Subject: A contest robot for our student team

Hello,

We are a student team at a technical college and need one robot for this season's contest, ready within the semester. It should be a small rover on four omni wheels, so that it can drive sideways and turn on the spot. Some missions it runs by itself, others we drive by radio.

It must follow a line on the floor, cross a bed of loose gravel with stones up to 20 mm, notice things standing in its way, and read barcodes posted about 400 mm above the floor. It must also carry a standard modular brick, 194 x 92 x 57 mm and up to 2.5 kg, without dropping it when it brakes. With the brick aboard we want 0.5 m/s on a flat floor, forwards and sideways.

The start box is 400 x 400 mm and 500 mm high. The limit is 4.5 kg with battery, without the brick. We own 11.1 V, 2.2 Ah lithium packs (76 x 37 x 27 mm, XT60 plug) and want 20 minutes of driving from each. One switch must cut everything.

The driver needs a live picture on our 5.8 GHz goggles, and must be able to look from 25 degrees down to 50 degrees up while driving. Judges standing behind the robot should be able to read its score. Between missions we may re-set things by hand, and we must get at the electronics without tools.

It runs indoors, in grit and dust, for about 30 hours over the season. Money is tight: this is a cheap machine. Our team is known for its lime green bow ties, and the robot should look like one of us.

The college shop has mills, lathes, saws, a welding bay, a sheet brake, resin printers and filament printers with a 250 mm bed. Local firms do laser and water-jet cutting, moulding, casting, powder printing, anodising and circuit boards, and we buy from hobby and industrial catalogues.

Regards,
The team

The designer's answer:

**What the missions ask**

I plan for a 4.0 kg robot and a 2.5 kg brick, so 6.5 kg x 9.81 / 4 = 16 N on each wheel. Gravel is the hard case for the drives. With an assumed rolling resistance of 0.2, it takes 6.5 x 9.81 x 0.2 = 12.8 N of push. Braking is the hard case for the brick. With wheels at 45 degrees and tyre friction of 0.8, the limit is 0.8 x 0.707 x 9.81 = 5.5 m/s², which puts 14 N on the brick.

**Design decisions**

1. **Four wheels on the diagonals.** A 37 mm gear motor gives 0.35 N m steady and 92 rpm at 11.1 V. On a 100 mm wheel that is 7 N and 0.48 m/s at the rim.
   - Wheels square to the robot leave two driving at a time. Top speed is then 0.48 m/s, below target.
   - Three wheels give 2 x 7 x 0.866 = 12.1 N, short of the gravel's 12.8 N.
   - Four at 45 degrees give 4 x 7 x 0.707 = 19.8 N and 0.68 m/s unloaded, forwards or sideways.

2. **100 mm wheels, with the motors tucked up.** The motor's shaft is 7 mm off the gearbox's middle, so I mount the gearbox above the axle. Its underside is 50 + 7 - 18.5 = 38.5 mm off the floor. A 60 mm wheel would leave 18.5 mm, less than the stones. Apart from the wheels, the lowest item is the line sensor, at 26 mm.

3. **The gearbox carries the wheel.** Gravel needs 12.8 / (4 x 0.707) x 0.05 = 0.23 N m a wheel, against 0.35 rated and 1.1 stalled. The outer roller row sits 35.5 mm from the gearbox's face, so weight alone puts 16 x 0.0355 = 0.57 N m on its bush, and braking adds to that. An outboard bearing would relieve it, but adds a frame around every wheel. Whether the bush lasts 30 hours stays open: the motor's maker must confirm this load, or the bearing goes in. An aluminium hub with a blind bore stops on the shaft's end, so the wheel always sits at the right depth.

4. **One flat aluminium plate as chassis.** It is a cross of 5 mm 5052 with four bought-angle brackets beneath. At the arm's root the stress is 16 x 114 / (116 x 5² / 6) = 4 MPa, so stiffness and knocks set the thickness. Steel of equal stiffness, about 3.5 mm, would weigh 1.4 kg against 0.7 and bring the robot to 4.7 kg.

5. **The brick rides on the lid.** Carried in front, standing on edge, its middle would lie 72 mm ahead of the front wheels' centres. Each front wheel would then carry (4.0 x 122 + 2.5 x 315) / 243 / 2 x 9.81 = 26 N, not 16. On top it lies between the mast's foot bar and a rear bar, pressed against two sponge strips that it squeezes by 1 mm. I estimate 50 N of grip. The rear bar is slotted for 3.5 mm of travel either way. Even if the whole mass stood at the brick's middle, 184 mm up and 6 mm behind the robot's centre, tipping would need 9.81 x 110 / 184 = 5.9 m/s², above the tyres' limit.

6. **A box with a lift-off lid.** Four M5 bolts rise from under the plate through body, lid and bars. Four wing nuts hold lid, mast and rear bar together, so no tool is needed. The body is 272 mm over its rim, too wide for the 250 mm bed. Two glued halves would need a joint through the floor, so it is powder-printed in one piece. The lid, 242 mm wide, fits the bed.

7. **A mast in two pieces, aimed by hand.** A smart camera reads both lines and barcodes. Looking level, its lens is 417 mm up. A slider bolts to the post in 12.7 mm steps and can go 38 mm higher; a one-piece mast would fix the height before the first trial. A servo for tilt isn't needed, since re-setting between missions is allowed. A squeezed rubber washer holds the head anywhere from level to 80 degrees down. The ultrasonic ranger sits lower and looks 45 degrees down, meeting the floor about 137 mm ahead of the wheels. The bow tie goes between them.

8. **A tilting driver's camera between the front wheels.** A micro servo rides in a cradle with the camera; its horn is fixed and its case turns. A steel pin supports the other side. The moving unit is about 25 g within 23 mm of the axis, so it needs at most 0.006 N m against 0.06 rated. It tilts 60 degrees up and 30 down.

9. **Supply and leads.** The battery plug feeds a 10 A fuse, then the rocker switch, then a low-voltage cut-off, then everything else. Motors at rated torque draw 4 x 0.7 = 2.8 A and the electronics about 0.6 A, so a pack lasts 2.2 / 3.4 h = 39 minutes.
   - Motor leads rise through one grommet in the plate's middle.
   - Mast leads run down a channel in its foot, ahead of the brick, and through the lid's opening.
   - Battery and front leads are gripped by slotted combs, which keep pull off the plugs.

**Making one robot**

With one to build, nothing may need a mould or die.

- Plate: laser-cut; the M3 and M4 holes, smaller than the thickness, are drilled.
- Brackets: sawn from 40 x 30 x 5 angle, then milled and anodised.
- Hubs: turned from 6061, then drilled and tapped.
- Body: PA12 powder print, which supports its own ledges.
- Lid, caps, rear bar, bow tie, and the pieces of mast and front unit: PETG filament. Each has a flat face to print on. The yoke's disc seats are eight-sided, so they close without support.
- Main board and two motor driver boards: FR4, made outside.
- Bought: gear motors, omni wheels, servo, cameras, video transmitter, ranger, line sensor, display, receiver, switch, plugs and fasteners.

**Assembly and service**

1. Fit grommet, brackets and line-sensor standoffs to the plate.
2. Build the front unit, bolt it on, and tape the video transmitter behind it.
3. Fit inserts, display, switch, receiver and boards in the body; bolt it down.
4. Screw in the motors. Build each wheel on its hub, push it home and tighten two set screws. Wheel and hub later come off together.
5. Add the line sensor, plug in the leads and lay on the lid.
6. Set the finished mast on its studs, plug in its two leads, add the rear bar and tighten the wing nuts.
7. Press the battery onto its hook-and-loop tape.

**Check against the brief**

| Target | Verdict |
|---|---|
| 400 x 400 mm box | met: 330 x 330 |
| 500 mm high | met: 425, or 463 with the mast at its highest |
| 4.5 kg | met: 4.0 by estimate |
| 0.5 m/s with brick | met by calculation: 0.68 unloaded, and 0.54 even at the gravel's torque; 0.59 unloaded at the 9.6 V cut-off |
| Turning on the spot | met: all four wheels can push round the centre |
| By radio or by itself | not shown: the receiver is in, the control program is to be written and tested |
| Gravel to 20 mm | to be tested: 26 mm clears a stone on hard ground, but the wheels may sink in a loose bed; 40 mm standoffs would then lift the sensor to 36 |
| Brick held when braking | to be tested: the grip is an estimate; if it slips sideways, add end stops |
| 20 minutes a pack | met by calculation: 39 |
| Barcodes at 400 mm, and lines | lens height and tilt suit; reading to be tested |
| Noticing obstacles | to be tested: a floor at 45 degrees returns a weak echo; if things standing on it do too, the ranger needs a bracket that looks more level. Nothing looks sideways: that needs a ranger on each side |
| Driver's view 25 down to 50 up | met: 30 and 60 |
| Live picture on 5.8 GHz | to be tested |
| Score seen from behind | to be tested: the 16 x 2 display stands upright in the rear wall, 117 mm up, and standing judges look down on it; if unreadable, it must lean back |
| One switch cuts all | met: every supply comes after it |
| Electronics without tools | met: four wing nuts |
| 30 hours | to be tested, once the bush's load is confirmed |
| Cheap, and ready this semester | not costed or scheduled: prices and delivery times must be asked |

Weak spots still open:

- The gearbox bushes are loaded beyond what suits a long life (decision 3).
- Rollers and motors have no seals against grit. The motors need covers, the rollers spares.
- The switch is a small rocker in the side, not an emergency button. The team must say whether the contest requires one.
- A rear wing nut left pointing straight at the brick reaches 1 mm into its place, or 4.5 mm with the bar set fully back. The rear bar must therefore be tightened with the brick out and those wings left slanted, or in line with the bar when it is set back. To cure it, the rear studs must move 5 mm back and the bar grow as much in front.

design.py (build123d, millimetres) builds the pieces and their assembly, and ends with product, the parts list, where each made piece names the folder of its shop programs. Its other words: bodies: what moves as one, the first standing still; joins: how the copies of a body hold; joints: a tree, each at 0 in the pose drawn; stops: copies that meet at the end of a range; rolls: how it runs on the floor; cables: drawn only; order: each copy with the way it comes from, and how far; show: about six seconds of the product at work; along: threaded on before the wire is fixed; carries: the load of its use; yearly: how many are made in a year; spec: the ratings, loads, sizes and flows of such a product; drives: what moves each axis; tools: tool points with their payload. Part 1 of 2:

FILE: design.py
"""Four-wheel omni rover for a student contest: camera mast, ultrasonic ranger and a tilting driver's camera."""

import math

from build123d import *


UP = (Align.CENTER, Align.CENTER, Align.MIN)
DOWN = (Align.CENTER, Align.CENTER, Align.MAX)
CLEAR = {2: 2.4, 3: 3.4, 4: 4.5, 5: 5.5}  # clearance holes, ISO 273 medium
INSERT_D, INSERT_L, INSERT_HOLE = 4, 4, 6  # M3 heat-set insert, and the depth of its hole
PILOT, MODULE_HOLE = 1.5, 2  # for 1.7 thread-forming screws: in the plastic, and in the module that they hold
LEAD_IN = 0.4

# Omni wheel, a bought unit between two printed caps. Its frame: z along the axle and outward, z = 0 between the two rows.
WHEEL_D = 100
WHEEL_OUT = 172  # from the robot's centre, along the diagonal
CORNERS = {"front right": -45, "rear right": 45, "rear left": 135, "front left": 225}
WHEEL_TURN = {"front right": 22, "rear right": 7, "rear left": 15, "front left": 4}
ROLLERS, ROLLER_D, ROLLER_L, ROLLER_EDGE = 12, 15, 14.5, 0.6
ROLLER_OUT = (WHEEL_D - ROLLER_D) / 2
ROLLER_PITCH = 360 / ROLLERS
ROW = 8  # each row from the wheel's middle
CORE_D, CORE_L, CORE_BORE, PIN_D = 6, 15.8, 2.6, 2.5  # a roller's hard core stands out of its rubber and takes the thrust
POCKET_W, POCKET_FLOOR, POCKET_R = 16, 34.4, 1.5
SPOKE_D, SPOKE_EDGE = 97, 1.2
FRAME_HALF, CAP_T, CAP_D = 11.4, 2, 70
DISH_D, DISH_HUB, DISH_BOSS, DISH_WEB = 62, 24, 9, 4  # the frame is dished under the caps
WHEEL_BOLTS, WHEEL_PCD = 3, 35
WHEEL_HALF = FRAME_HALF + CAP_T

# Gear motor, 37 mm
MOTOR_D, MOTOR_GEARS, MOTOR_CAN, MOTOR_CAN_L, MOTOR_OFF = 37, 24, 34.5, 30.8, 7
MOTOR_SHAFT, MOTOR_FLAT, MOTOR_SHAFT_L, MOTOR_FLAT_L = 6, 5.5, 21, 12
MOTOR_BOSS, MOTOR_BOSS_H, MOTOR_RING, MOTOR_ENCODER, MOTOR_PLUG = 12, 6, 31, 13, 11
BRACKET_FACE = -29.5  # the inner face of the bracket's leg, in the wheel's frame
MOTOR_SEAT, MOTOR_SINK = 37.6, 2  # the milled seat clears the angle's root, and brings the gearbox nearer to the wheel
MOTOR_FACE = BRACKET_FACE + MOTOR_SINK
MOTOR_HOLES = [(MOTOR_RING / 2 * math.cos(math.radians(a)), MOTOR_RING / 2 * math.sin(math.radians(a)) - MOTOR_OFF) for a in (30, 150, 210, 330)]

# Hub, on the motor's 6 mm D shaft
HUB_D, HUB_T, SPIGOT_D, SPIGOT_L, HUB_BORE = 44, 7, 18, 21, 6.03
BORE_DEEP = MOTOR_FACE + MOTOR_SHAFT_L + WHEEL_HALF + HUB_T  # blind: the shaft's end stops on its floor, with the flange clear of the motor's screws
SPIGOT_PLAY = 0.4
SET_SCREW_D, SET_SCREW_L, SET_SCREW_ANGLES = 4, 8, (180, 90)  # the first bears on the flat
SET_SCREW_AT, SET_SCREW_WELL = -3.3, 9  # in the flange's rim, so that wheel and hub come off as one

# Chassis plate and motor brackets
DECK, PLATE_T = 86, 5
UNDERSIDE = DECK - PLATE_T
ARM_REACH, ARM_W, ARM_R = 141, 116, 22
GROMMET_HOLE, GROMMET_BORE, GROMMET_D, GROMMET_BEAD, GROMMET_LIP = 25, 19, 31, 27, 2
BRACKET_W, BRACKET_H, BRACKET_FOOT, BRACKET_T, BRACKET_CUT = 50, 40, 30, 5, 4  # stock angle
BRACKET_TOP = UNDERSIDE - WHEEL_D / 2  # above the axle
BRACKET_ROWS, BRACKET_SPAN = (8.5, 20), 29  # bolt rows behind the leg
BOSS_HOLE = 12.3  # pilots the gearbox's boss
LINE_Y, LINE_SPAN, LINE_DROP, LINE_L, LINE_W = -26, 28, 50, 90, 22  # line sensor

# Body and lid. An outline is half width, front, back, and x + y along the cut rear corners.
BODY = (133, -63, 141, 214)
BODY_H, BODY_R = 63, 3
WALL, FLOOR = 2.5, 3
RIM_OUT, RIM_H = 3, 6
MOUTH, LEDGE_T = (114, -57, 133.5, 205), 3
LID, LID_T, LID_R, LID_EDGE = (121, -64, 143, 217), 6, 7, 2.5
LID_Z = DECK + BODY_H
ROOF = LID_Z + LID_T
OPENING, OPENING_Y, OPENING_R = (40, 62), 16, 10
LID_HOLE = 7.5  # wide enough that the lid can't cock on its studs
LIFT_Y, LIFT_L, LIFT_CUT = 35, 50, 3  # finger lifts under both side edges, level with the lid's centre of mass
SPARE_HOLE, SPARE_D = (29, 93), 4
STUD_X, STUD_FRONT, STUD_REAR = 58, -52, 62
STUDS = [(-STUD_X, STUD_FRONT), (STUD_X, STUD_FRONT), (STUD_X, STUD_REAR), (-STUD_X, STUD_REAR)]
WING_TURN = (30, 55, 55, 45)
COLUMN_D, FIN_L, NUT_WELL = 15, 22, 5
NOTCH_Y, NOTCH_W, NOTCH_DEEP = -37, 24, 9  # for the battery's leads
PORT_D, PORT_Z = 13, 114  # passes the front unit's plugs
COMB_T, COMB_GRIP = 3, 0.94  # slotted ribs that take the pull off the plugs; a slot is this share of its wire
LEAD_D, LEAD_COMB, LEAD_PITCH = 3.2, (-110, -43, 134), 6  # the battery's leads
WIRE_D, WIRE_COMB_Y, WIRE_PITCH, WIRE_STACK = 1.2, -48, 3, 4  # the front unit's wires
NUT_ROOM, GROMMET_ROOM, SCREW_ROOM = 12, 34, 8  # in the floor

# Boards and modules in the body
PCB_T, PCB_HOLE, PCB_R, BOSS_D, BOSS_H = 1.6, 3.2, 2, 9, 6
PCB_Z = DECK + FLOOR + BOSS_H
MAIN, MAIN_HOLES, MAIN_AT = (88, 84), (80, 76), (0, 70)
DRIVER, DRIVER_HOLES, DRIVER_X, DRIVER_Y = (56, 52), (48, 44), 80, -4
MAIN_TURN = 180  # the sensors' row lies in front, with the mast's two sockets under the lid's opening
MAIN_SOCKETS = {"battery": (-31, -35), "switch": (-4, -35), "right power": (18.5, -35), "left power": (29, -35),
                "right signals": (-39, -20), "left signals": (39, -20), "servo": (26, -23), "video": (26, -15),
                "display": (-26, 36), "ranger": (-13, 36), "camera": (0, 36), "line": (13, 36), "receiver": (26, 36)}
SWITCH_POLES = 7.92  # JST VH, the outer two of three ways
DRIVER_SOCKETS = {"power": (-21, 0), "signals": (22, 0), "motor A": (0, 20), "motor B": (0, -20)}
PLUG_TOP = PCB_Z + PCB_T + 6
RECEIVER, RECEIVER_AT = (35, 22, 10), (-94, 40)
LCD, LCD_HOLES, LCD_BEZEL, LCD_Z = (80, 36), (75, 31), (71.3, 24.3, 7.6), 117  # 1602 module
LCD_PAD, LCD_PLAY, LCD_PINS = 86, 0.6, (-13, 15.5)
LCD_RELIEF, LCD_LAND = (82, 38, 3.5), 5.4  # its board seats on four lands, clear of its pins' tails and backlight
SWITCH_CUT, SWITCH_RIM, SWITCH_DEPTH, SWITCH_TAB = (19.2, 13), (21, 15, 2), 12.5, (7, 4.8, 7.5)  # KCD1 rocker
SWITCH_Y, SWITCH_Z, SWITCH_PANEL = 44, 114, 2

# Battery on the lid, and its plugs
BATTERY, BATTERY_AT, TAPE = (76, 37, 27), (-3.5, 135), (50, 25, 3)  # along the cut corner
XT60, XT60_BOOT, XT60_POLES, XT60_AT = (8, 18, 16), 8, 7.2, (-137, -23, 168)
BALANCE, BALANCE_AT = (12.4, 7.5, 4), (-130, 1, 179)  # JST XH, four poles

# Mast
BAR_L, BAR_T, MAST_BAR_W, REAR_BAR_W = 144, 7, 22, 20
MAST_Y = -64  # the post's front face
BAR_TRAVEL = 3.5  # the rear bar is set this far either way to suit the brick
BRICK_W = 92  # ASTM modular brick, 194 x 92 x 57: it lies flat between the two bars
GRIP_PAD, GRIP_X = (60, 3, 6), 40  # sponge strips behind the mast's bar; the brick squeezes them by a third
CHANNEL_W, CHANNEL_Y, CHANNEL_LEADS = 12, -51, (2.5, -46.5)  # the mast's leads go down inside its foot, ahead of the brick
MAST_W, POST_T, POST_TOP, GUSSET_TOP = 35, 8, 340, 220
SLIDER_T, SLIDER_FOOT, SLIDER_TOP = 8, 245, 397
HOLE_SPAN, HOLE_FIRST, HOLE_PITCH, POST_ROWS, SLIDER_ROWS = 25, 250.5, 12.7, 7, 10
MAST_BOLT_ROWS, TIE_ROW = (3, 6), 5
LUG_T, LUG_H = 7, 14
MAST_NUT_WELL = 1.6
CLIP, CLIP_HEIGHTS, MAST_CABLE_D, CLIP_MOUTH = (8.4, 5, 6), (270, 332), 4, 3.2  # for the camera's cable
HEAD_Y, HEAD_Z, KNUCKLE_R, HEAD_DOWN = -86, 380, 5, 45
WINDOW_H, WINDOW_DEEP = 18, 8
TONGUE_W, TONGUE_L, TONGUE_R, TONGUE_FACE, TONGUE_HOLES = 8, 21, 4.5, 1.5, (11, 17)
FRICTION_WASHER = (3.2, 8, 2)  # rubber, squeezed by a fifth in the gap beside the tongue
WASHER_GAP, PIVOT_HOLE, PIVOT_SINK, PIVOT_WELL, LOCK_NUT_WELL = 1.6, 3.2, 4.5, 6, 5.5
HEAD_LOWEST, HEEL = 80, (1, 5)  # the tongue's heel stops the head this far down
CAMERA_W, CAMERA_FOOT, CAMERA_TOP, CAMERA_LENS, CAMERA_PLUG = 38, 7, 45, 37, (-9.5, 38, -14)
RANGER, RANGER_HOLES, RANGER_CAN, RANGER_CANS = (45, 20), (41, 16), (16, 12), 26  # HC-SR04
RANGER_Y, RANGER_Z, RANGER_DOWN, RANGER_PLUG = -80.5, 222, 45, 12
SHELF_T, SHELF_GAP, SHELF_EDGE, SHELF_ARM, SHELF_BOLT_Z, SHELF_BOLT_SPAN = 3, 3, 2.6, 8, 233, 25
SHELF_TOE = 1.6  # the shelf ends blunt on the post
TIE_Z, TIE_T, TIE_RIM, TIE_KNOT = 310, 3, 2.5, (15, 19, 5)
TIE_WING = [(7.5, 9), (17, 15), (28, 19.5), (42, 22), (56.5, 23)]
TIE_TIP, TIE_CORNER, TIE_PITCH, TIE_HOLE, TIE_FIRST = 60, 3.5, 11.2, 4.6, 15
SPACER = (MAST_W, 18, 5)
TIE_KEY, TIE_KEY_PLAY = (8, 8, 1.6), 0.4

# Front unit. Its frame has the robot's directions and its origin on the front shaft.
SHAFT_Y, SHAFT_Z = -101, 109
CHEEK_IN, CHEEK_OUT, CHEEK_FRONT, CHEEK_BACK, CHEEK_TOP = 18, 24, -19, 20, 17
FOOT_L, FOOT_W, FOOT_T, FOOT_SPAN, TIE_BAR = 150, 11, 5, 135, 4
FRONT_DISC_D, FRONT_DISC_T, FRONT_BOLTS, FRONT_LOBE = 31, 10, 24, 6
FRONT_RECESS = (15, 27, 3)  # a ring in each disc's outer face
SEAT_AF, SEAT_PLAY, SEAT_L = 24, 0.4, 5.7  # eight-sided spigot
TILT_UP, TILT_DOWN = 60, 30
SWING_R = 23.3  # the foot is hollowed for the cradle's back
SERVO, SERVO_AXIS, SERVO_EARS, SERVO_EAR_T, SERVO_PITCH = (22.8, 12.2), 6.1, 32.3, 2.5, 27.8  # a micro servo's sizes
SERVO_UP, SERVO_DOWN, SERVO_COLLAR, SERVO_COLLAR_H, SERVO_X = 6.8, 15.9, 11.6, 4, 6.4
SERVO_LEAD, LEAD_WAY = 4, (3.3, 4.4)  # the lead leaves the case this far from its bottom
SERVO_MID = SERVO_AXIS - SERVO[0] / 2
SPLINE_D, SPLINE_H, SPLINE_TEETH = 4.8, 3, 21
SPLINE_TOP = SERVO_UP + SERVO_COLLAR_H + SPLINE_H
HORN_ARM, HORN_T, HORN_HUB, HORN_WEB, HORN_PLAY = (18, 4.4), 1.5, 7.2, 1.2, 0.3
HORN_SCREWS, HORN_ACCESS = 13, 4.8  # two screws hold the horn to its disc; its own is driven through the disc
CRADLE_FRONT, CRADLE_BACK, CRADLE_H, CRADLE_L, CRADLE_PLAY, CRADLE_CUT = 11.2, -21.5, 16.4, 20.4, 0.5, 2.3
AXLE_D, AXLE_L, AXLE_TIP, AXLE_HOLE, AXLE_BOSS, END_PLAY = 4, 12, -10.4, 4.4, 9, 0.6  # ISO 2338
AXLE_VENT = 2.5  # lets air and glue out from behind the axle
EYE, EYE_LOW, EYE_LENS, EYE_X = (8, 15, 18), 1.5, (9, 3), -0.5  # the driver's camera
EYE_LAMP, EYE_LAMP_AT = (2.5, 2.5, 1.2), (3, 4.5)

# Video transmitter, with its cloverleaf antenna for 5.8 GHz
SENDER, SENDER_Y = (28, 13, 5), -72  # behind the yoke, on the plate, which takes its heat
STEM_D, STEM_L, STEM_LEAN, STEM_FOOT = 2.2, 40, 16, 2
LOBES, LOBE_ARM, LOBE_WIRE, LOBE_TILT, LOBE_TURN, LOBE_HUB = 4, 13, 0.8, 45, 55, (3.4, 3)


def polar(r, angle):
    return r * math.cos(math.radians(angle)), r * math.sin(math.radians(angle))


def corners(span_x, span_y):
    return [(sx * span_x / 2, sy * span_y / 2) for sx in (-1, 1) for sy in (-1, 1)]


def corner_frame(angle):
    """A wheel's frame before it is turned: x up, z outward along the axle."""
    return Location(Plane((*polar(WHEEL_OUT, angle), WHEEL_D / 2), x_dir=(0, 0, 1), z_dir=(*polar(1, angle), 0)))


def bracket_bolts():
    """Three bolts to each bracket, the third on the side away from the centre line."""
    places = []
    for angle in CORNERS.values():
        near, far = [[(corner_frame(angle) * Pos(0, side * BRACKET_SPAN / 2, BRACKET_FACE - row)).position for side in (-1, 1)] for row in BRACKET_ROWS]
        places += [(p.X, p.Y) for p in (*near, max(far, key=lambda p: abs(p.X)))]
    return places


BRACKET_BOLTS = bracket_bolts()
FOOT_BOLTS = [(side * FOOT_SPAN / 2, SHAFT_Y + CHEEK_BACK - FOOT_W / 2) for side in (-1, 1)]
LINE_POSTS = [(side * LINE_SPAN / 2, LINE_Y) for side in (-1, 1)]
MAIN_PLACE = Pos(*MAIN_AT, PCB_Z) * Rot(0, 0, MAIN_TURN)
DRIVER_PLACES = [Pos(DRIVER_X, DRIVER_Y, PCB_Z), Pos(-DRIVER_X, DRIVER_Y, PCB_Z) * Rot(0, 0, 180)]
BOARD_SCREWS = [(MAIN_AT[0] + x, MAIN_AT[1] + y) for x, y in corners(*MAIN_HOLES)] + [(side * DRIVER_X + x, DRIVER_Y + y) for side in (1, -1) for x, y in corners(*DRIVER_HOLES)]
OTHER_ROW = Rot(180, 0, 0) * Rot(0, 0, ROLLER_PITCH / 2)
WHEEL_ANGLES = [k * 360 / WHEEL_BOLTS for k in range(WHEEL_BOLTS)]


def hole_row(k):
    return HOLE_FIRST + k * HOLE_PITCH


MAST_BOLTS = [(side * HOLE_SPAN / 2, hole_row(k)) for k in MAST_BOLT_ROWS for side in (-1, 1)]


# ---------------------------------------------------------------- chassis and drives

def make_chassis_plate():
    with BuildPart() as plate:
        with BuildSketch() as cross:
            Rectangle(2 * ARM_REACH, ARM_W, rotation=45)
            Rectangle(2 * ARM_REACH, ARM_W, rotation=-45)
            fillet(cross.vertices(), ARM_R)
        extrude(amount=PLATE_T)
        Hole(GROMMET_HOLE / 2)
        with Locations(*BRACKET_BOLTS, *FOOT_BOLTS):
            Hole(CLEAR[4] / 2)
        with Locations(*STUDS):
            Hole(CLEAR[5] / 2)
        with Locations(*LINE_POSTS):
            Hole(CLEAR[3] / 2)
    return plate.part


def make_motor_bracket():
    """Angle 40 x 30 x 5. The origin is on the axle, in the leg's inner face; x is up."""
    foot, under = BRACKET_TOP - BRACKET_H, BRACKET_TOP - BRACKET_T
    with BuildPart() as bracket:
        with BuildSketch(Plane.XZ):
            Polygon((foot, 0), (under, 0), (under, BRACKET_T - BRACKET_FOOT), (BRACKET_TOP, BRACKET_T - BRACKET_FOOT), (BRACKET_TOP, BRACKET_T), (foot, BRACKET_T), align=None)
        extrude(amount=BRACKET_W / 2, both=True)
        chamfer(bracket.edges().filter_by(Axis.Z).group_by(Axis.X)[0], BRACKET_CUT)
        with Locations((MOTOR_OFF, 0)):
            Cylinder(MOTOR_SEAT / 2, MOTOR_SINK, align=UP, mode=Mode.SUBTRACT)
        with Locations(Pos(0, 0, MOTOR_SINK) * Rot(180, 0, 0)):
            CounterSinkHole(BOSS_HOLE / 2, BOSS_HOLE / 2 + LEAD_IN, BRACKET_T, 90)
        with Locations(*[(-y, x, BRACKET_T) for x, y in MOTOR_HOLES]):
            Hole(CLEAR[3] / 2, BRACKET_T)
        with BuildSketch(Plane.YZ.offset(under)):
            with Locations(*[(side * BRACKET_SPAN / 2, -row) for side in (-1, 1) for row in BRACKET_ROWS]):
                Circle(CLEAR[4] / 2)
        extrude(amount=BRACKET_T, mode=Mode.SUBTRACT)
    return bracket.part


def make_wheel_hub():
    """The origin is in the flange's face, which the wheel seats on."""
    with BuildPart() as hub:
        Cylinder(HUB_D / 2, HUB_T, align=DOWN)
        Cylinder(SPIGOT_D / 2, SPIGOT_L, align=UP)
        with Locations((0, 0, -HUB_T)):
            Cylinder(HUB_BORE / 2, BORE_DEEP, align=UP, mode=Mode.SUBTRACT)
        back, flange, _, tip = hub.edges().filter_by(GeomType.CIRCLE).group_by(Axis.Z)
        chamfer([*back, flange.sort_by(SortBy.RADIUS)[-1], *tip], LEAD_IN)
        with PolarLocations(WHEEL_PCD / 2, WHEEL_BOLTS):
            Hole(3 / 2)  # M3
        for angle in SET_SCREW_ANGLES:
            with Locations(Plane((*polar(HUB_D / 2, angle), SET_SCREW_AT), z_dir=(*polar(1, angle), 0))):
                Cylinder(CLEAR[SET_SCREW_D] / 2, SET_SCREW_WELL, align=DOWN, mode=Mode.SUBTRACT)
                Cylinder(SET_SCREW_D / 2, HUB_D / 2, align=DOWN, mode=Mode.SUBTRACT)  # M4
    return hub.part


def make_wheel_frame():
    """The bought wheel without its rollers: two rows of spokes half a pitch apart, with the rollers' pins fast in them."""
    with BuildPart() as row:
        with BuildSketch():
            Circle(SPOKE_D / 2)
            with PolarLocations(POCKET_FLOOR + ROLLER_D, ROLLERS):
                RectangleRounded(2 * ROLLER_D, POCKET_W, POCKET_R, mode=Mode.SUBTRACT)
        extrude(amount=FRAME_HALF)
        with BuildSketch(Plane.XZ):  # the spokes' tips are bevelled
            Polygon((SPOKE_D / 2 - 2 * SPOKE_EDGE, FRAME_HALF + SPOKE_EDGE), (SPOKE_D / 2 + SPOKE_EDGE, FRAME_HALF - 2 * SPOKE_EDGE), (SPOKE_D / 2 + SPOKE_EDGE, FRAME_HALF + SPOKE_EDGE), align=None)
        revolve(axis=Axis.Z, mode=Mode.SUBTRACT)
        with Locations((0, 0, ROW)):
            with PolarLocations(ROLLER_OUT, ROLLERS):
                Cylinder(PIN_D / 2, POCKET_W, rotation=(90, 0, 0))
    with BuildPart() as frame:
        add([row.part, OTHER_ROW * row.part])
        with BuildSketch(Plane.XY.offset(DISH_WEB / 2)):
            Circle(DISH_D / 2)
            Circle(DISH_HUB / 2, mode=Mode.SUBTRACT)
            with PolarLocations((DISH_D + DISH_HUB) / 4, WHEEL_BOLTS):
                Rectangle(DISH_D / 2, DISH_BOSS, mode=Mode.SUBTRACT)
        dish = extrude(amount=FRAME_HALF, mode=Mode.SUBTRACT)
        mirror(dish, about=Plane.XY, mode=Mode.SUBTRACT)
        Hole((SPIGOT_D + SPIGOT_PLAY) / 2)
        chamfer([e for e in frame.edges().filter_by(GeomType.CIRCLE) if abs(e.radius - (SPIGOT_D + SPIGOT_PLAY) / 2) < 0.01], LEAD_IN)
        with PolarLocations(WHEEL_PCD / 2, WHEEL_BOLTS):
            Hole(CLEAR[3] / 2)
    return frame.part


def wheel_cap(bore):
    with BuildPart() as cap:
        Cylinder(CAP_D / 2, CAP_T, align=UP)
        if bore:
            Hole(bore / 2)
        chamfer(cap.edges().group_by(Axis.Z)[-1], LEAD_IN)
        with PolarLocations(WHEEL_PCD / 2, WHEEL_BOLTS):
            Hole(CLEAR[3] / 2)
    return cap.part


def make_outer_cap():
    return wheel_cap(0)


def make_inner_cap():
    return wheel_cap(SPIGOT_D + SPIGOT_PLAY)


def make_roller():
    """A rubber barrel whose crown is an arc of the wheel's rim, on its hard core."""
    end = math.sqrt((WHEEL_D / 2) ** 2 - (ROLLER_L / 2) ** 2) - ROLLER_OUT
    with BuildPart() as roller:
        with BuildSketch(Plane.XZ) as section:
            with BuildLine():
                Polyline((end, ROLLER_L / 2), (0, ROLLER_L / 2), (0, -ROLLER_L / 2), (end, -ROLLER_L / 2))
                ThreePointArc((end, -ROLLER_L / 2), (ROLLER_D / 2, 0), (end, ROLLER_L / 2))
            make_face()
            fillet(section.vertices().group_by(Axis.X)[-1], ROLLER_EDGE)
        revolve(axis=Axis.Z)
        Cylinder(CORE_D / 2, CORE_L)
        Hole(CORE_BORE / 2)
    return roller.part


def make_gear_motor():
    end = -MOTOR_GEARS - MOTOR_CAN_L
    with BuildPart() as motor:
        with Locations((0, -MOTOR_OFF, 0)):
            Cylinder(MOTOR_D / 2, MOTOR_GEARS, align=DOWN)
            with Locations((0, 0, -MOTOR_GEARS)):
                Cylinder(MOTOR_CAN / 2, MOTOR_CAN_L, align=DOWN)
            with PolarLocations(MOTOR_RING / 2, 6, 30):
                Cylinder(3 / 2, 8, mode=Mode.SUBTRACT)
        fillet(motor.edges().filter_by(GeomType.CIRCLE).group_by(Axis.Z)[0], 2)
        Cylinder(MOTOR_BOSS / 2, MOTOR_BOSS_H, align=UP)
        Cylinder(MOTOR_SHAFT / 2 + 0.03, 2 * MOTOR_BOSS_H, mode=Mode.SUBTRACT)
        with Locations((0, -MOTOR_OFF, end)):
            Cylinder(5, 2.5, align=DOWN)  # rear bearing
            with Locations((-11, 0), (11, 0)):
                Box(0.5, 3, 6, align=DOWN)  # terminals
            with Locations((0, 0, -2.5)):
                Cylinder(MOTOR_CAN / 2 - 1, PCB_T, align=DOWN)  # encoder board
                Cylinder(7, MOTOR_ENCODER - 2.5, align=DOWN)  # its magnet
                with Locations((0, -MOTOR_PLUG)):
                    Box(15, 6, 7, align=DOWN)  # keyed socket for six wires
    return motor.part


def make_motor_shaft():
    with BuildPart() as shaft:
        with Locations((0, 0, 0.1 - MOTOR_BOSS_H)):
            Cylinder(MOTOR_SHAFT / 2, MOTOR_SHAFT_L + MOTOR_BOSS_H - 0.1, align=UP)
        chamfer(shaft.edges().group_by(Axis.Z)[-1], 0.5)
        with Locations((0, MOTOR_FLAT, MOTOR_SHAFT_L)):
            Box(MOTOR_SHAFT, MOTOR_SHAFT, MOTOR_FLAT_L, align=DOWN, mode=Mode.SUBTRACT)
    return shaft.part


def make_grommet():
    with BuildPart() as grommet:
        with Locations((0, 0, PLATE_T)):
            Cylinder(GROMMET_D / 2, GROMMET_LIP, align=UP)
        fillet(grommet.edges().filter_by(GeomType.CIRCLE), 0.4 * GROMMET_LIP)
        Cone(GROMMET_HOLE / 2 - 1, GROMMET_BEAD / 2, GROMMET_LIP, align=DOWN)
        Cylinder(GROMMET_HOLE / 2, PLATE_T, align=UP)
        Hole(GROMMET_BORE / 2)
    return grommet.part


def make_line_sensor():
    with BuildPart() as bar:
        with BuildSketch():
            RectangleRounded(LINE_L, LINE_W, PCB_R)
            with GridLocations(LINE_SPAN, 0, 2, 1):
                Circle(PCB_HOLE / 2, mode=Mode.SUBTRACT)
        extrude(amount=-PCB_T)
        with Locations((0, -7, -PCB_T)):
            with GridLocations(11, 0, 8, 1):
                Box(5, 4, 3, align=DOWN)  # reflex sensors
        with Locations((0, 6)):
            Box(10, 4.5, 6, align=UP)  # socket
    return bar.part


# ---------------------------------------------------------------- body and lid

def outline(sizes, grow, radius, z):
    """The plan of the body or lid at height z, grown all round."""
    half, front, back, cut = sizes[0] + grow, sizes[1] - grow, sizes[2] + grow, sizes[3] + grow * math.sqrt(2)
    with BuildSketch(Plane.XY.offset(z)) as sketch:
        plan = Polygon((-half, front), (half, front), (half, cut - half), (cut - back, back), (back - cut, back), (-half, cut - half), align=None)
        fillet(plan.vertices(), radius)
    return sketch.sketch


def make_body():
    """Too wide for the filament printer, so it is sintered in black nylon."""
    rim_foot, ledge_top = BODY_H - RIM_H, BODY_H - LEDGE_T
    ledge_foot = ledge_top - (BODY[0] - WALL - MOUTH[0])
    inner_r = BODY_R - WALL / 2
    with BuildPart() as body:
        extrude(outline(BODY, 0, BODY_R, 0), rim_foot - RIM_OUT)
        loft([outline(BODY, 0, BODY_R, rim_foot - RIM_OUT), outline(BODY, RIM_OUT, BODY_R, rim_foot)], ruled=True)
        extrude(outline(BODY, RIM_OUT, BODY_R, rim_foot), RIM_H)
        extrude(outline(BODY, -WALL, inner_r, FLOOR), ledge_foot - FLOOR, mode=Mode.SUBTRACT)
        loft([outline(BODY, -WALL, inner_r, ledge_foot), outline(MOUTH, 0, inner_r, ledge_top)], ruled=True, mode=Mode.SUBTRACT)
        extrude(outline(MOUTH, 0, inner_r, ledge_top), LEDGE_T, mode=Mode.SUBTRACT)

        # columns for the four studs, with their fins
        with Locations(*STUDS):
            Cylinder(COLUMN_D / 2, BODY_H, align=UP)
        with Locations(*[(x, (y + BODY[1] + WALL / 2) / 2) for x, y in STUDS[:2]]):
            Box(COLUMN_D - 2 * WALL, STUD_FRONT - BODY[1] - WALL / 2, BODY_H, align=UP)
        for x, y in STUDS[2:]:
            for way in ((math.copysign(1, x), 0, 0), (0, 1, 0)):
                with BuildSketch(Plane((x, y, FLOOR), x_dir=way, z_dir=Vector(way).cross(Vector(0, 0, 1)))):
                    Polygon((0, 0), (FIN_L, 0), (0, BODY_H - FLOOR), align=None)
                extrude(amount=WALL / 2, both=True)
        with Locations(*STUDS):
            Hole(CLEAR[5] / 2)
        with BuildSketch(Plane.XY.offset(BODY_H)):
            with Locations(*STUDS):
                RegularPolygon(NUTS[5][0] / 2 + 0.15, 6, major_radius=False)
        extrude(amount=-NUT_WELL, mode=Mode.SUBTRACT)

        # floor: bosses for the boards, room for grommet, nuts and screws
        with Locations(*[(x, y, FLOOR) for x, y in BOARD_SCREWS]):
            Cylinder(BOSS_D / 2, BOSS_H, align=UP)
        with Locations(*[(x, y, FLOOR + BOSS_H) for x, y in BOARD_SCREWS]):
            Cylinder(INSERT_D / 2, INSERT_HOLE, align=DOWN, mode=Mode.SUBTRACT)
        with BuildSketch():
            Circle(GROMMET_ROOM / 2)
            with Locations(*[p for p in BRACKET_BOLTS if p[1] > 0]):
                Circle(NUT_ROOM / 2)
            with Locations(*LINE_POSTS):
                Circle(SCREW_ROOM / 2)
        extrude(amount=FLOOR, mode=Mode.SUBTRACT)

        # rear wall: pad and window for the 1602 display
        with Locations((0, (MOUTH[2] + BODY[2]) / 2)):
            Box(LCD_PAD, BODY[2] - MOUTH[2], BODY_H, align=UP)
        pad = Plane((0, MOUTH[2], LCD_Z - DECK), x_dir=(-1, 0, 0), z_dir=(0, 1, 0))
        with BuildSketch(pad):
            Rectangle(LCD_BEZEL[0] + LCD_PLAY, LCD_BEZEL[1] + LCD_PLAY)
            with GridLocations(*LCD_HOLES, 2, 2):
                Circle(CLEAR[2] / 2)
        extrude(amount=BODY[2] - MOUTH[2], mode=Mode.SUBTRACT)
        with BuildSketch(pad):
            Rectangle(*LCD_RELIEF[:2])
            with GridLocations(LCD_HOLES[0] + LCD_LAND / 2, LCD_HOLES[1] + LCD_LAND / 2, 2, 2):
                Rectangle(1.5 * LCD_LAND, 1.5 * LCD_LAND, mode=Mode.SUBTRACT)
        extrude(amount=LCD_RELIEF[2], mode=Mode.SUBTRACT)

        # left wall: cut-out for the rocker switch, notch for the battery's leads
        with BuildSketch(Plane.YZ.offset(-BODY[0])):
            with Locations((SWITCH_Y, SWITCH_Z - DECK)):
                Rectangle(SWITCH_CUT[1], SWITCH_CUT[0] + 0.2)
        extrude(amount=WALL, mode=Mode.SUBTRACT)
        with BuildSketch(Plane.YZ.offset(SWITCH_PANEL - BODY[0])):  # the wall is thinned for its catches
            with Locations((SWITCH_Y, SWITCH_Z - DECK)):
                Rectangle(SWITCH_RIM[1] + 2, SWITCH_RIM[0] + 2)
        extrude(amount=WALL - SWITCH_PANEL, mode=Mode.SUBTRACT)
        with BuildSketch(Plane.XZ.offset(-NOTCH_Y)):
            Polygon((-BODY[0] - RIM_OUT, BODY_H), (-BODY[0] - RIM_OUT, BODY_H - NOTCH_DEEP), (WALL - BODY[0], BODY_H - NOTCH_DEEP), (WALL - BODY[0], ledge_foot), (-MOUTH[0], ledge_foot), (-MOUTH[0], BODY_H), align=None)
        extrude(amount=NOTCH_W / 2, both=True, mode=Mode.SUBTRACT)

        # front wall: port for the front unit's wires
        with BuildSketch(Plane.XZ.offset(-BODY[1])):
            with Locations((0, PORT_Z - DECK)):
                RegularPolygon(PORT_D / 2, 8, major_radius=False, rotation=22.5)
        extrude(amount=-WALL, mode=Mode.SUBTRACT)

        # combs that grip the battery's leads and the front unit's wires
        x, y, z = LEAD_COMB
        with BuildSketch(Plane.YZ.offset(x)):
            with Locations((BODY[1] + WALL / 2, 0)):
                Rectangle(y + 1.25 * LEAD_PITCH - BODY[1] - WALL / 2, z - DECK + 1.5 * LEAD_D, align=Align.MIN)
            with Locations((y, z - DECK + LEAD_D)):
                with GridLocations(LEAD_PITCH, 0, 2, 1):
                    Rectangle(COMB_GRIP * LEAD_D, 3 * LEAD_D, mode=Mode.SUBTRACT)
        extrude(amount=COMB_T / 2, both=True)
        with BuildSketch(Plane.XZ.offset(-WIRE_COMB_Y)):
            Rectangle(5 * WIRE_PITCH, PORT_Z - DECK + WIRE_STACK, align=(Align.CENTER, Align.MIN))
            with Locations((0, PORT_Z - DECK + WIRE_STACK / 2 - WIRE_D / 2)):
                with GridLocations(WIRE_PITCH, 0, 3, 1):
                    Rectangle(COMB_GRIP * WIRE_D, 2 * WIRE_STACK, mode=Mode.SUBTRACT)
        extrude(amount=COMB_T / 2, both=True)
    return body.part


def make_lid():
    with BuildPart() as lid:
        extrude(outline(LID, 0, LID_R, 0), LID_T)
        with BuildSketch():
            with Locations((0, OPENING_Y)):
                RectangleRounded(*OPENING, OPENING_R)
        extrude(amount=LID_T, mode=Mode.SUBTRACT)
        fillet(lid.edges().group_by(Axis.Z)[-1], LID_EDGE)
        with BuildSketch():  # the opening runs on to the channel in the mast's foot
            with Locations((0, CHANNEL_Y)):
                RectangleRounded(CHANNEL_W, OPENING_Y - CHANNEL_Y, CHANNEL_W / 4, align=(Align.CENTER, Align.MIN))
        extrude(amount=LID_T, mode=Mode.SUBTRACT)
        with BuildSketch(Plane.XZ.offset(-LIFT_Y)):
            Polygon((LID[0] - LIFT_CUT, 0), (LID[0], 0), (LID[0], LIFT_CUT), align=None)
            mirror(about=Plane.YZ)
        extrude(amount=LIFT_L / 2, both=True, mode=Mode.SUBTRACT)
        with Locations(*STUDS):
            Hole(LID_HOLE / 2)
        with Locations(SPARE_HOLE):
            Hole(SPARE_D / 2)
    return lid.part


def circuit_board(size, holes):
    with BuildPart() as board:
        with BuildSketch():
            RectangleRounded(*size, PCB_R)
            with GridLocations(*holes, 2, 2):
                Circle(PCB_HOLE / 2, mode=Mode.SUBTRACT)
        extrude(amount=PCB_T)
    return board.part


def make_main_board():
    return circuit_board(MAIN, MAIN_HOLES)


def make_driver_board():
    return circuit_board(DRIVER, DRIVER_HOLES)


def make_display():
    with BuildPart() as display:
        Box(*LCD, PCB_T, align=DOWN)
        with GridLocations(*LCD_HOLES, 2, 2):
            Hole(2.5 / 2)
        Box(*LCD_BEZEL, align=UP)
        with Locations((0, 0, LCD_BEZEL[2])):
            Box(64.5, 16, 0.5, align=DOWN, mode=Mode.SUBTRACT)  # its window
        with Locations((LCD_BEZEL[0] / 2, 0)):
            Box(7, 16, 3, align=UP)  # the backlight's tab
        with Locations(LCD_PINS):
            Box(39, 1.8, 2, align=UP)  # the header's soldered tails
        with Locations((*LCD_PINS, -PCB_T)):
            Box(40.6, 2.5, 2.5, align=DOWN)  # pin header
            with Locations((0, -7.7, -2.5)):
                Box(41.5, 19, PCB_T, align=DOWN)  # I2C backpack
                with Locations((7, -1, -PCB_T)):
                    Box(6.5, 6.5, 4.8, align=DOWN)  # contrast trimmer
                with Locations((-17, -2, -PCB_T)):
                    Box(4.5, 10, 4.8, align=DOWN)  # the four-pole header with its plug
    return display.part


def make_switch_housing():
    end = SWITCH_CUT[0] / 2 - 0.2
    with BuildPart() as housing:
        Box(*SWITCH_RIM, align=UP)
        fillet(housing.edges().filter_by(Axis.Z), 1)
        Box(SWITCH_CUT[0] - 0.3, SWITCH_CUT[1] - 0.3, SWITCH_DEPTH, align=DOWN)
        with BuildSketch(Plane.XZ):  # snap wedges
            Polygon((end, 0.3 - SWITCH_PANEL), (end, -8), (end + 0.75, -SWITCH_PANEL - 0.4), align=None)
            mirror(about=Plane.YZ)
        extrude(amount=2.9, both=True)
        with Locations((0, 0, -4.6)):
            Box(SWITCH_CUT[0] - 2.3, SWITCH_CUT[1] - 1.7, SWITCH_DEPTH, align=UP, mode=Mode.SUBTRACT)
        with Locations(Location((0, 0, SWITCH_RIM[2] / 2), (90, 0, 0))):
            Cylinder(0.65, SWITCH_CUT[1] - 0.8, mode=Mode.SUBTRACT)
        with Locations((0, 0, -SWITCH_DEPTH), (SWITCH_TAB[0], 0, -SWITCH_DEPTH)):
            Box(0.8, *SWITCH_TAB[1:], align=DOWN)
    return housing.part


def make_switch_rocker():
    r = SWITCH_CUT[0] / 2 - 1.3
    with BuildPart() as rocker:
        with BuildSketch(Plane.XZ):
            Circle(r)
            Polygon((0, 1.3), (-r, 2.8), (-r, -2), (r, -2), (r, 2.8), align=None, mode=Mode.INTERSECT)
        extrude(amount=SWITCH_CUT[1] / 2 - 1, both=True)
        Cylinder(0.6, SWITCH_CUT[1] - 0.9, rotation=(90, 0, 0))
    return rocker.part


def make_module(size):
    """A small cased module with two sockets on its top."""
    with BuildPart() as module:
        Box(*size, align=UP)
        fillet(module.edges().filter_by(Axis.Z), 2)
        with Locations((-size[0] / 2 + 5, 0, size[2]), (size[0] / 2 - 5, 0, size[2])):
            Box(4, 9, 2, align=UP)
    return module.part


def make_battery():
    with BuildPart() as battery:
        Box(*BATTERY, align=UP)
        fillet(battery.edges(), 3)
    return battery.part


def make_battery_tape():
    with BuildPart() as tape:
        Box(*TAPE, align=UP)
    return tape.part


def xt60(grow):
    """The keyed outline of an XT60 plug, across y."""
    with BuildSketch(Plane.XZ) as sketch:
        shape = Rectangle(XT60[0] + 2 * grow, XT60[2] + 2 * grow)
        chamfer(shape.vertices().group_by(Axis.Y)[0], 2.4 + grow / 2)
    return sketch.sketch


def make_battery_plug():
    with BuildPart() as plug:
        extrude(xt60(0), -XT60[1])
        extrude(xt60(-1), -XT60[1] / 2, mode=Mode.SUBTRACT)
    return plug.part


def make_power_plug():
    with BuildPart() as plug:
        extrude(xt60(0.2), XT60_BOOT)
        extrude(xt60(-1), -XT60[1] / 2)
    return plug.part


def make_balance_plug():
    with BuildPart() as plug:
        Box(*BALANCE)
        with Locations((0, 0, BALANCE[2] / 2)):
            with GridLocations(7.5, 0, 2, 1):
                Box(0.8, BALANCE[1], 1.2)  # keys
    return plug.part


# ---------------------------------------------------------------- mast

def make_mast_post():
    """The post on its bar, which lies on the lid under two wing nuts; y = 0 is the front face."""
    with BuildPart() as post:
        with BuildSketch():
            Rectangle(BAR_L, MAST_BAR_W, align=(Align.CENTER, Align.MIN))
            with Locations(*[(x, y - MAST_Y) for x, y in STUDS[:2]]):
                Circle(CLEAR[5] / 2, mode=Mode.SUBTRACT)
        extrude(amount=BAR_T)
        with BuildSketch(Plane.YZ):
            Polygon((0, 0), (MAST_BAR_W, 0), (MAST_BAR_W, BAR_T), (POST_T, GUSSET_TOP - ROOF), (POST_T, POST_TOP - ROOF), (0, POST_TOP - ROOF), align=None)
        extrude(amount=MAST_W / 2, both=True)
        with BuildSketch():
            with Locations((0, CHANNEL_Y - MAST_Y)):
                RectangleRounded(CHANNEL_W, MAST_BAR_W, CHANNEL_W / 4, align=(Align.CENTER, Align.MIN))
        extrude(amount=GUSSET_TOP - ROOF, mode=Mode.SUBTRACT)
        with BuildSketch(Plane.XZ):
            with Locations(*[(0, hole_row(k) - ROOF) for k in range(POST_ROWS)]):
                with GridLocations(HOLE_SPAN, 0, 2, 1):
                    Circle(CLEAR[3] / 2)
            with Locations((0, SHELF_BOLT_Z - ROOF)):
                with GridLocations(SHELF_BOLT_SPAN, 0, 2, 1):
                    Circle(CLEAR[3] / 2)
        extrude(amount=-POST_T, mode=Mode.SUBTRACT)
        with BuildSketch(Plane.XZ.offset(-POST_T)):  # the lock nuts are held against turning
            with Locations(*[(x, z - ROOF) for x, z in MAST_BOLTS]):
                RegularPolygon(NUTS[3][0] / 2 + 0.15, 6, major_radius=False, rotation=30)
        extrude(amount=MAST_NUT_WELL, mode=Mode.SUBTRACT)
        for z in CLIP_HEIGHTS:
            with BuildSketch(Plane((0, POST_T, z - ROOF))):
                Rectangle(*CLIP[:2], align=(Align.CENTER, Align.MIN))
                with Locations((0, MAST_CABLE_D / 2 + 0.3)):
                    Circle(MAST_CABLE_D / 2 + 0.05, mode=Mode.SUBTRACT)
                    Rectangle(CLIP_MOUTH, CLIP[1], align=(Align.CENTER, Align.MIN), mode=Mode.SUBTRACT)
            extrude(amount=CLIP[2] / 2, both=True)
    return post.part


def make_rear_bar():
    """The brick's rear jaw. The origin is midway between its two slots."""
    with BuildPart() as bar:
        with BuildSketch():
            Rectangle(BAR_L, REAR_BAR_W)
            with GridLocations(2 * STUD_X, 0, 2, 1):
                SlotCenterToCenter(2 * BAR_TRAVEL, CLEAR[5], rotation=90, mode=Mode.SUBTRACT)
        extrude(amount=BAR_T)
        with Locations((0, (LUG_T - REAR_BAR_W) / 2)):
            Box(MAST_W, LUG_T, LUG_H, align=UP)
        chamfer(bar.edges().group_by(Axis.Z)[-1], 1)
    return bar.part


def make_grip_pad():
    with BuildPart() as pad:
        Box(*GRIP_PAD, align=(Align.CENTER, Align.MIN, Align.CENTER))
    return pad.part


def make_mast_slider():
    """The origin is at the foot of its back, which lies on the post."""
    height, y, z = SLIDER_TOP - SLIDER_FOOT, HEAD_Y - MAST_Y, HEAD_Z - SLIDER_FOOT
    with BuildPart() as slider:
        with BuildSketch(Plane.YZ):
            with Locations((y, z)):
                Circle(KNUCKLE_R)
            with Locations((-SLIDER_T / 2, z)):
                Rectangle(SLIDER_T, 2 * (height - z))
            make_hull()
        extrude(amount=MAST_W / 2, both=True)
        with Locations((0, -SLIDER_T / 2)):
            Box(MAST_W, SLIDER_T, height, align=UP)
        with BuildSketch(Plane.YZ):
            Polygon((1 - SLIDER_T, z + WINDOW_H / 2), (1 - SLIDER_T - WINDOW_DEEP, z), (1 - SLIDER_T, z - WINDOW_H / 2), align=None)
            with Locations((y, z)):
                Circle(PIVOT_HOLE / 2)
        extrude(amount=MAST_W / 2, both=True, mode=Mode.SUBTRACT)
        with Locations((WASHER_GAP / 2, y, z)):  # slot for the tongue and its friction washer
            Box(TONGUE_W + WASHER_GAP, 2 * KNUCKLE_R, 2 * (height - z), mode=Mode.SUBTRACT)
            with Locations((0, -KNUCKLE_R)):
                Box(TONGUE_W + WASHER_GAP, KNUCKLE_R, 2 * (height - z), mode=Mode.SUBTRACT)
        with BuildSketch(Plane.YZ.offset(MAST_W / 2)):
            with Locations((y, z)):
                Circle(PIVOT_WELL / 2)
        extrude(amount=-PIVOT_SINK, mode=Mode.SUBTRACT)
        with BuildSketch(Plane.YZ.offset(-MAST_W / 2)):
            with Locations((y, z)):
                RegularPolygon(NUTS[3][0] / 2 + 0.15, 6, major_radius=False)
        extrude(amount=LOCK_NUT_WELL, mode=Mode.SUBTRACT)
        with BuildSketch(Plane.XZ):
            with Locations(*[(0, hole_row(k) - SLIDER_FOOT) for k in range(SLIDER_ROWS)]):
                with GridLocations(HOLE_SPAN, 0, 2, 1):
                    Circle(CLEAR[3] / 2)
        extrude(amount=2 * SLIDER_T, mode=Mode.SUBTRACT)
    return slider.part


def make_camera_tongue():
    """The head's frame: x along the pivot, y up the camera's board, z the way it looks."""
    with BuildPart() as tongue:
        with BuildSketch(Plane.YZ) as section:
            Circle(TONGUE_R)
            Polygon((0, 0), (KNUCKLE_R, -HEEL[0]), (KNUCKLE_R, -HEEL[1]), (0, -TONGUE_R), align=None, rotation=270 - HEAD_LOWEST)  # its flat meets the slot's back
            fillet(section.vertices().sort_by(Axis.X)[0], 2 * LEAD_IN)
            Polygon((0, -TONGUE_R), (TONGUE_L, -TONGUE_R), (TONGUE_L, TONGUE_FACE), (0, TONGUE_FACE), align=None)
            Circle(PIVOT_HOLE / 2, mode=Mode.SUBTRACT)
        extrude(amount=TONGUE_W / 2, both=True)
        chamfer(tongue.faces().filter_by(Axis.X).edges(), LEAD_IN)
        with Locations(*[(0, y) for y in TONGUE_HOLES]):
            Hole(PILOT / 2)
    return tongue.part


def make_smart_camera():
    face = TONGUE_FACE + PCB_T
    with BuildPart() as camera:
        with BuildSketch(Plane.XY.offset(TONGUE_FACE)):
            board = Polygon((-14, CAMERA_FOOT), (14, CAMERA_FOOT), (CAMERA_W / 2, 26), (CAMERA_W / 2, CAMERA_TOP), (-CAMERA_W / 2, CAMERA_TOP), (-CAMERA_W / 2, 26), align=None)
            fillet(board.vertices(), 2.5)
            with Locations(*[(0, y) for y in TONGUE_HOLES]):
                Circle(MODULE_HOLE / 2, mode=Mode.SUBTRACT)
        extrude(amount=PCB_T)
        with Locations((0, CAMERA_LENS, face)):
            Box(15, 15, 4, align=UP)  # lens holder
            Cylinder(6, 9, align=UP)
            with Locations((0, 0, 8)):
                Cylinder(7.5, 4, align=UP)  # focusing ring
            with Locations((0, 0, 12)):
                Cylinder(4.5, 1, align=DOWN, mode=Mode.SUBTRACT)
        with Locations((*CAMERA_PLUG[:2], TONGUE_FACE)):
            Box(7.5, 10, 8, align=DOWN)  # keyed socket
            Box(5, 7.5, TONGUE_FACE - CAMERA_PLUG[2], align=DOWN)  # the lead's plug
        with Locations((0, 30, TONGUE_FACE)):
            Box(10, 10, 1.4, align=DOWN)  # processor
    return camera.part


def make_camera_part(size):
    """A socket or lamp on a camera."""
    with BuildPart() as part:
        Box(*size, align=UP)
        chamfer(part.edges().group_by(Axis.Z)[-1], 0.5)
    return part.part


RANGER_FRAME = Pos(0, RANGER_Y, RANGER_Z) * Rot(90 + RANGER_DOWN, 0, 0)


def make_ranger_bracket():
    """The origin is in the face that lies on the post, midway between its two screws."""
    board = Plane(Pos(0, -MAST_Y, -SHELF_BOLT_Z) * RANGER_FRAME).offset(-PCB_T)
    shelf = board.offset(-SHELF_GAP)
    half_x, half_y = RANGER_HOLES[0] / 2 + SHELF_EDGE, RANGER_HOLES[1] / 2 + SHELF_EDGE
    slope = math.tan(math.radians(RANGER_DOWN))
    front, back = [(p.Y, p.Z) for p in (shelf.from_local_coords((0, half_y, depth)) for depth in (0, -SHELF_T))]
    front_foot, back_foot = [(0, z + y / slope) for y, z in (front, back)]
    top = SLIDER_FOOT - SHELF_BOLT_Z - 1
    with BuildPart() as bracket:
        with BuildSketch(Plane.YZ):
            toe = front_foot[1] + SHELF_TOE
            Polygon((-SHELF_TOE * slope, toe), (0, toe), back_foot, back, front, align=None)
        extrude(amount=half_x, both=True)
        with BuildSketch(Plane.YZ.offset(-SHELF_BOLT_SPAN / 2), Plane.YZ.offset(SHELF_BOLT_SPAN / 2)):
            Polygon(back_foot, (0, top), (back[0] + (top - back[1]) / slope, top), back, align=None)
        extrude(amount=SHELF_ARM / 2, both=True)
        with BuildSketch(shelf):
            with GridLocations(*RANGER_HOLES, 2, 2):
                Circle(SHELF_EDGE - 0.1)
        extrude(amount=SHELF_GAP)
        with BuildSketch(board):
            with GridLocations(*RANGER_HOLES, 2, 2):
                Circle(PILOT / 2)
        extrude(amount=-SHELF_GAP - SHELF_T, mode=Mode.SUBTRACT)
        with BuildSketch(Plane.XZ):
            with GridLocations(SHELF_BOLT_SPAN, 0, 2, 1):
                Circle(INSERT_D / 2)
        extrude(amount=INSERT_HOLE, mode=Mode.SUBTRACT)
    return bracket.part


def make_ranger_board():
    with BuildPart() as board:
        Box(*RANGER, PCB_T, align=DOWN)
        with GridLocations(*RANGER_HOLES, 2, 2):
            Hole(MODULE_HOLE / 2)
        with Locations((0, RANGER[1] / 2 + RANGER_PLUG / 2 - 1.5, -PCB_T)):
            Box(10, RANGER_PLUG + 3, 2.5, align=DOWN)  # angled header with the lead's plug
        with Locations((0, -2, -PCB_T)):
            with GridLocations(12, 0, 3, 1):
                Box(6, 9, 1.6, align=DOWN)  # chips
    return board.part


def make_ranger_can():
    with BuildPart() as can:
        Cylinder(RANGER_CAN[0] / 2, RANGER_CAN[1], align=UP)
        chamfer(can.edges().group_by(Axis.Z)[-1], 0.5)
        with Locations((0, 0, RANGER_CAN[1])):
            Hole(RANGER_CAN[0] / 2 - 1.5, 1.5)
    return can.part


def make_ranger_crystal():
    with BuildPart() as crystal:
        with BuildSketch():
            SlotOverall(10, 3.6)
        extrude(amount=3.5)
    return crystal.part


def make_tie_spacer():
    """The origin is in the face that lies on the mast; z points forward, y up."""
    with BuildPart() as spacer:
        Box(*SPACER, align=UP)
        chamfer(spacer.edges().filter_by(Axis.Z), 1)
        with Locations((0, hole_row(TIE_ROW) - TIE_Z)):
            with GridLocations(HOLE_SPAN, 0, 2, 1):
                Hole(INSERT_D / 2)
        with Locations((0, 0, SPACER[2])):
            Box(*TIE_KEY, align=UP)
        chamfer(spacer.edges().group_by(Axis.Z)[-1], LEAD_IN)
    return spacer.part


def tie_wing(inset):
    """The outline of the right wing, drawn in by inset."""
    edge = [(x + inset * (x == TIE_WING[0][0]) - inset * (x == TIE_WING[-1][0]), y - inset + 0.6 * inset * (x == TIE_WING[0][0])) for x, y in TIE_WING]
    with BuildSketch() as wing:
        with BuildLine():
            Spline(*edge)
            Spline(*[(x, -y) for x, y in edge])
            ThreePointArc(edge[-1], (TIE_TIP - inset, 0), (edge[-1][0], -edge[-1][1]))
            Line(edge[0], (edge[0][0], -edge[0][1]))
        make_face()
        fillet(wing.vertices().group_by(Axis.X)[-1], TIE_CORNER - inset / 2)
    return wing.sketch


def make_bow_tie():
    field = tie_wing(TIE_RIM)
    spots = [(TIE_FIRST + i * TIE_PITCH / 2, j * TIE_PITCH / 2) for i in range(8) for j in range(-3, 4) if (i + j) % 2]
    with BuildSketch() as lattice:
        with Locations(*spots):
            Rectangle(TIE_HOLE, TIE_HOLE, rotation=45)
        add(field, mode=Mode.INTERSECT)
    with BuildPart() as tie:
        extrude(tie_wing(0), TIE_T + 1, dir=(0, 0, 1))
        extrude(Pos(0, 0, TIE_T) * field, 1, dir=(0, 0, 1), mode=Mode.SUBTRACT)
        extrude([f for f in lattice.faces() if f.area > TIE_HOLE ** 2 / 3], TIE_T, dir=(0, 0, 1), mode=Mode.SUBTRACT)
        mirror(about=Plane.YZ)
        with BuildSketch():
            RectangleRounded(TIE_KNOT[0] + 1, TIE_KNOT[1], 1.5)
        extrude(amount=TIE_KNOT[2])
        chamfer(tie.edges().group_by(Axis.Z)[-1], 0.8)
        Box(TIE_KEY[0] + TIE_KEY_PLAY, TIE_KEY[1] + TIE_KEY_PLAY, TIE_KEY[2] + 0.4, align=UP, mode=Mode.SUBTRACT)
    return tie.part

# ---------------------------------------------------------------- front unit

def make_front_yoke():
    floor = DECK - SHAFT_Z
    with BuildPart() as yoke:
        with Locations(*[(side * (CHEEK_IN + CHEEK_OUT) / 2, (CHEEK_FRONT + CHEEK_BACK) / 2, floor) for side in (-1, 1)]):
            Box(CHEEK_OUT - CHEEK_IN, CHEEK_BACK - CHEEK_FRONT, CHEEK_TOP - floor, align=UP)
        with Locations((0, CHEEK_BACK - FOOT_W / 2, floor)):
            Box(FOOT_L, FOOT_W, FOOT_T, align=UP)
            with GridLocations(FOOT_SPAN, 0, 2, 1):
                Hole(CLEAR[4] / 2)
        Cylinder(SWING_R, 2 * CHEEK_IN, rotation=(0, 90, 0), mode=Mode.SUBTRACT)
        with Locations((0, CHEEK_FRONT + TIE_BAR / 2, floor)):
            Box(2 * CHEEK_IN, TIE_BAR, TIE_BAR, align=UP)
        with BuildSketch(Plane.YZ):
            RegularPolygon(SEAT_AF / 2, 8, major_radius=False, rotation=22.5)
            with GridLocations(FRONT_BOLTS, FRONT_BOLTS, 2, 2):
                Circle(CLEAR[2] / 2)
        extrude(amount=CHEEK_OUT, both=True, mode=Mode.SUBTRACT)
        cheeks = [face for face in yoke.faces().filter_by(Axis.X) if abs(abs(face.center().X) - CHEEK_OUT) < 0.01]
        chamfer([edge for face in cheeks for edge in max(face.inner_wires(), key=lambda wire: wire.length).edges()], LEAD_IN)
        with BuildSketch(Plane.YZ):
            with GridLocations(FRONT_BOLTS, FRONT_BOLTS, 2, 2):
                RegularPolygon(NUTS[2][0] / 2 + 0.15, 6, major_radius=False)
        extrude(amount=CHEEK_IN + NUTS[2][1], both=True, mode=Mode.SUBTRACT)
    return yoke.part


def front_disc():
    """What both discs share. The origin is in the face that lies on the cheek; the spigot points to +z."""
    with BuildPart() as disc:
        with BuildSketch() as plan:
            Circle(FRONT_DISC_D / 2)
            with GridLocations(FRONT_BOLTS, FRONT_BOLTS, 2, 2):
                Circle(FRONT_LOBE / 2)
            fillet([v for v in plan.vertices() if abs(math.hypot(v.X, v.Y) - FRONT_DISC_D / 2) < 0.01 and abs(v.Y) > 1], 2.5)
        extrude(amount=-FRONT_DISC_T)
        chamfer(disc.edges().group_by(Axis.Z)[0], LEAD_IN)
        with BuildSketch(Plane.XY.offset(-FRONT_DISC_T)):
            Circle(FRONT_RECESS[1] / 2)
            Circle(FRONT_RECESS[0] / 2, mode=Mode.SUBTRACT)
        extrude(amount=FRONT_RECESS[2], mode=Mode.SUBTRACT)
        with BuildSketch():
            RegularPolygon((SEAT_AF - SEAT_PLAY) / 2, 8, major_radius=False, rotation=22.5)
        extrude(amount=SEAT_L)
        chamfer(disc.edges().group_by(Axis.Z)[-1], LEAD_IN)
        with GridLocations(FRONT_BOLTS, FRONT_BOLTS, 2, 2):
            Hole(CLEAR[2] / 2)
    return disc.part


def make_drive_disc():
    floor = CHEEK_OUT - (SERVO_X + SPLINE_TOP + HORN_WEB)
    with BuildPart() as disc:
        add(front_disc())
        with BuildSketch(Plane.XY.offset(floor)):  # the horn lies in here
            SlotOverall(HORN_ARM[0] + HORN_PLAY, HORN_ARM[1] + HORN_PLAY)
            Circle((HORN_HUB + HORN_PLAY) / 2)
        extrude(amount=SEAT_L, mode=Mode.SUBTRACT)
        chamfer(disc.faces().sort_by(Axis.Z)[-1].inner_wires()[0].edges(), LEAD_IN)
        Hole(HORN_ACCESS / 2)
        with Locations((0, 0, floor)):
            with GridLocations(HORN_SCREWS, 0, 2, 1):
                Hole(PILOT / 2, 6)
    return disc.part


def make_idler_disc():
    shoulder = CHEEK_OUT + SERVO_X - CRADLE_L - END_PLAY
    with BuildPart() as disc:
        add(front_disc())
        Cylinder(AXLE_BOSS / 2, shoulder, align=UP)
        with Locations((0, 0, CHEEK_OUT + AXLE_TIP - AXLE_L)):
            Cylinder(AXLE_D / 2 + 0.1, AXLE_L, align=UP, mode=Mode.SUBTRACT)  # the axle is glued in
        chamfer(disc.edges().group_by(Axis.Z)[-1], LEAD_IN)
        Hole(AXLE_VENT / 2)
    return disc.part


SERVO_HOLES = [(SERVO_MID + side * SERVO_PITCH / 2, 0) for side in (-1, 1)]


def make_servo_cradle():
    """The servo's frame: z along the front shaft, x forward, z = 0 under the servo's ears."""
    with BuildPart() as cradle:
        with Locations(((CRADLE_FRONT + CRADLE_BACK) / 2, 0)):
            Box(CRADLE_FRONT - CRADLE_BACK, CRADLE_H, CRADLE_L, align=DOWN)
        chamfer(cradle.edges().filter_by(Axis.Z).group_by(Axis.X)[0], CRADLE_CUT)
        with Locations((CRADLE_FRONT, 0, -CRADLE_L)):  # the camera's ledge
            Box(EYE[0], CRADLE_H, CRADLE_L - SERVO_X + EYE_X - EYE[2] / 2, align=UP)
        with Locations((SERVO_MID, (SERVO[1] + CRADLE_PLAY - CRADLE_H) / 2)):  # open on top, so that the servo drops in with its lead on
            Box(SERVO[0] + CRADLE_PLAY, CRADLE_H, SERVO_DOWN + CRADLE_PLAY, align=DOWN, mode=Mode.SUBTRACT)
        mouth = cradle.edges().filter_by(Axis.Z).group_by(Axis.Y)[0]
        chamfer([edge for edge in mouth if abs(edge.center().X - SERVO_MID) < SERVO[0] / 2 + CRADLE_PLAY], LEAD_IN)
        with BuildSketch(Plane.XZ.offset(CRADLE_H / 2)):  # way for the servo's lead, under a sloping roof
            with Locations((SERVO_AXIS, SERVO_LEAD - SERVO_DOWN - LEAD_WAY[1] / 2)):
                Polygon((0, 0), (LEAD_WAY[0], 0), LEAD_WAY, (0, sum(LEAD_WAY)), align=None)
        extrude(amount=-CRADLE_H / 2 - 2, mode=Mode.SUBTRACT)
        with Locations(*SERVO_HOLES):
            Cylinder(PILOT / 2, 7.5, align=DOWN, mode=Mode.SUBTRACT)
        with Locations((0, 0, -CRADLE_L)):
            Cylinder(AXLE_HOLE / 2, CRADLE_L, align=UP, mode=Mode.SUBTRACT)
            Cone(AXLE_HOLE / 2 + LEAD_IN, AXLE_HOLE / 2, LEAD_IN, align=UP, mode=Mode.SUBTRACT)
    return cradle.part


def make_servo_case():
    with BuildPart() as case:
        with Locations((SERVO_MID, 0, -SERVO_DOWN)):
            Box(*SERVO, SERVO_UP + SERVO_DOWN, align=UP)
        fillet(case.edges().filter_by(Axis.Z), 0.6)
        with BuildSketch():
            with Locations((SERVO_MID, 0)):
                RectangleRounded(SERVO_EARS, SERVO[1], 1)
            with Locations(*SERVO_HOLES):
                Circle(MODULE_HOLE / 2, mode=Mode.SUBTRACT)
        extrude(amount=SERVO_EAR_T)
        with Locations((0, 0, SERVO_UP)):
            Cylinder(SERVO_COLLAR / 2, SERVO_COLLAR_H, align=UP)
            with Locations((-6.6, 0)):
                Cylinder(2.8, SERVO_COLLAR_H, align=UP)
        with Locations((0, 0, SERVO_UP + SERVO_COLLAR_H)):
            Cylinder(SPLINE_D / 2 + 0.03, SERVO_COLLAR_H, align=DOWN, mode=Mode.SUBTRACT)
    return case.part


def spline(z):
    """The servo's 21-tooth spline at height z."""
    with BuildSketch(Plane.XY.offset(z)) as sketch:
        Polygon(*[polar(SPLINE_D / 2 - 0.3 * (k % 2), 180 * k / SPLINE_TEETH) for k in range(2 * SPLINE_TEETH)], align=None)
    return sketch.sketch


def make_servo_output():
    with BuildPart() as output:
        with Locations((0, 0, SERVO_UP + 0.1)):
            Cylinder(SPLINE_D / 2, SERVO_COLLAR_H + 0.2, align=UP)
        extrude(spline(SPLINE_TOP), 0.3 - SPLINE_H)
        with Locations((0, 0, SPLINE_TOP)):
            Cylinder(2 / 2, SPLINE_H + 1, align=DOWN, mode=Mode.SUBTRACT)  # M2
    return output.part


def make_servo_horn():
    with BuildPart() as horn:
        with BuildSketch(Plane.XY.offset(SPLINE_TOP + HORN_WEB)):
            SlotOverall(*HORN_ARM)
        extrude(amount=-HORN_T)
        with Locations((0, 0, SPLINE_TOP + HORN_WEB)):
            Cylinder(HORN_HUB / 2, HORN_WEB + SPLINE_H - 0.5, align=DOWN)
        extrude(spline(SPLINE_TOP), -SPLINE_H, mode=Mode.SUBTRACT)
        Hole(2.2 / 2)
        with GridLocations(HORN_SCREWS, 0, 2, 1):
            Hole(MODULE_HOLE / 2)
    return horn.part
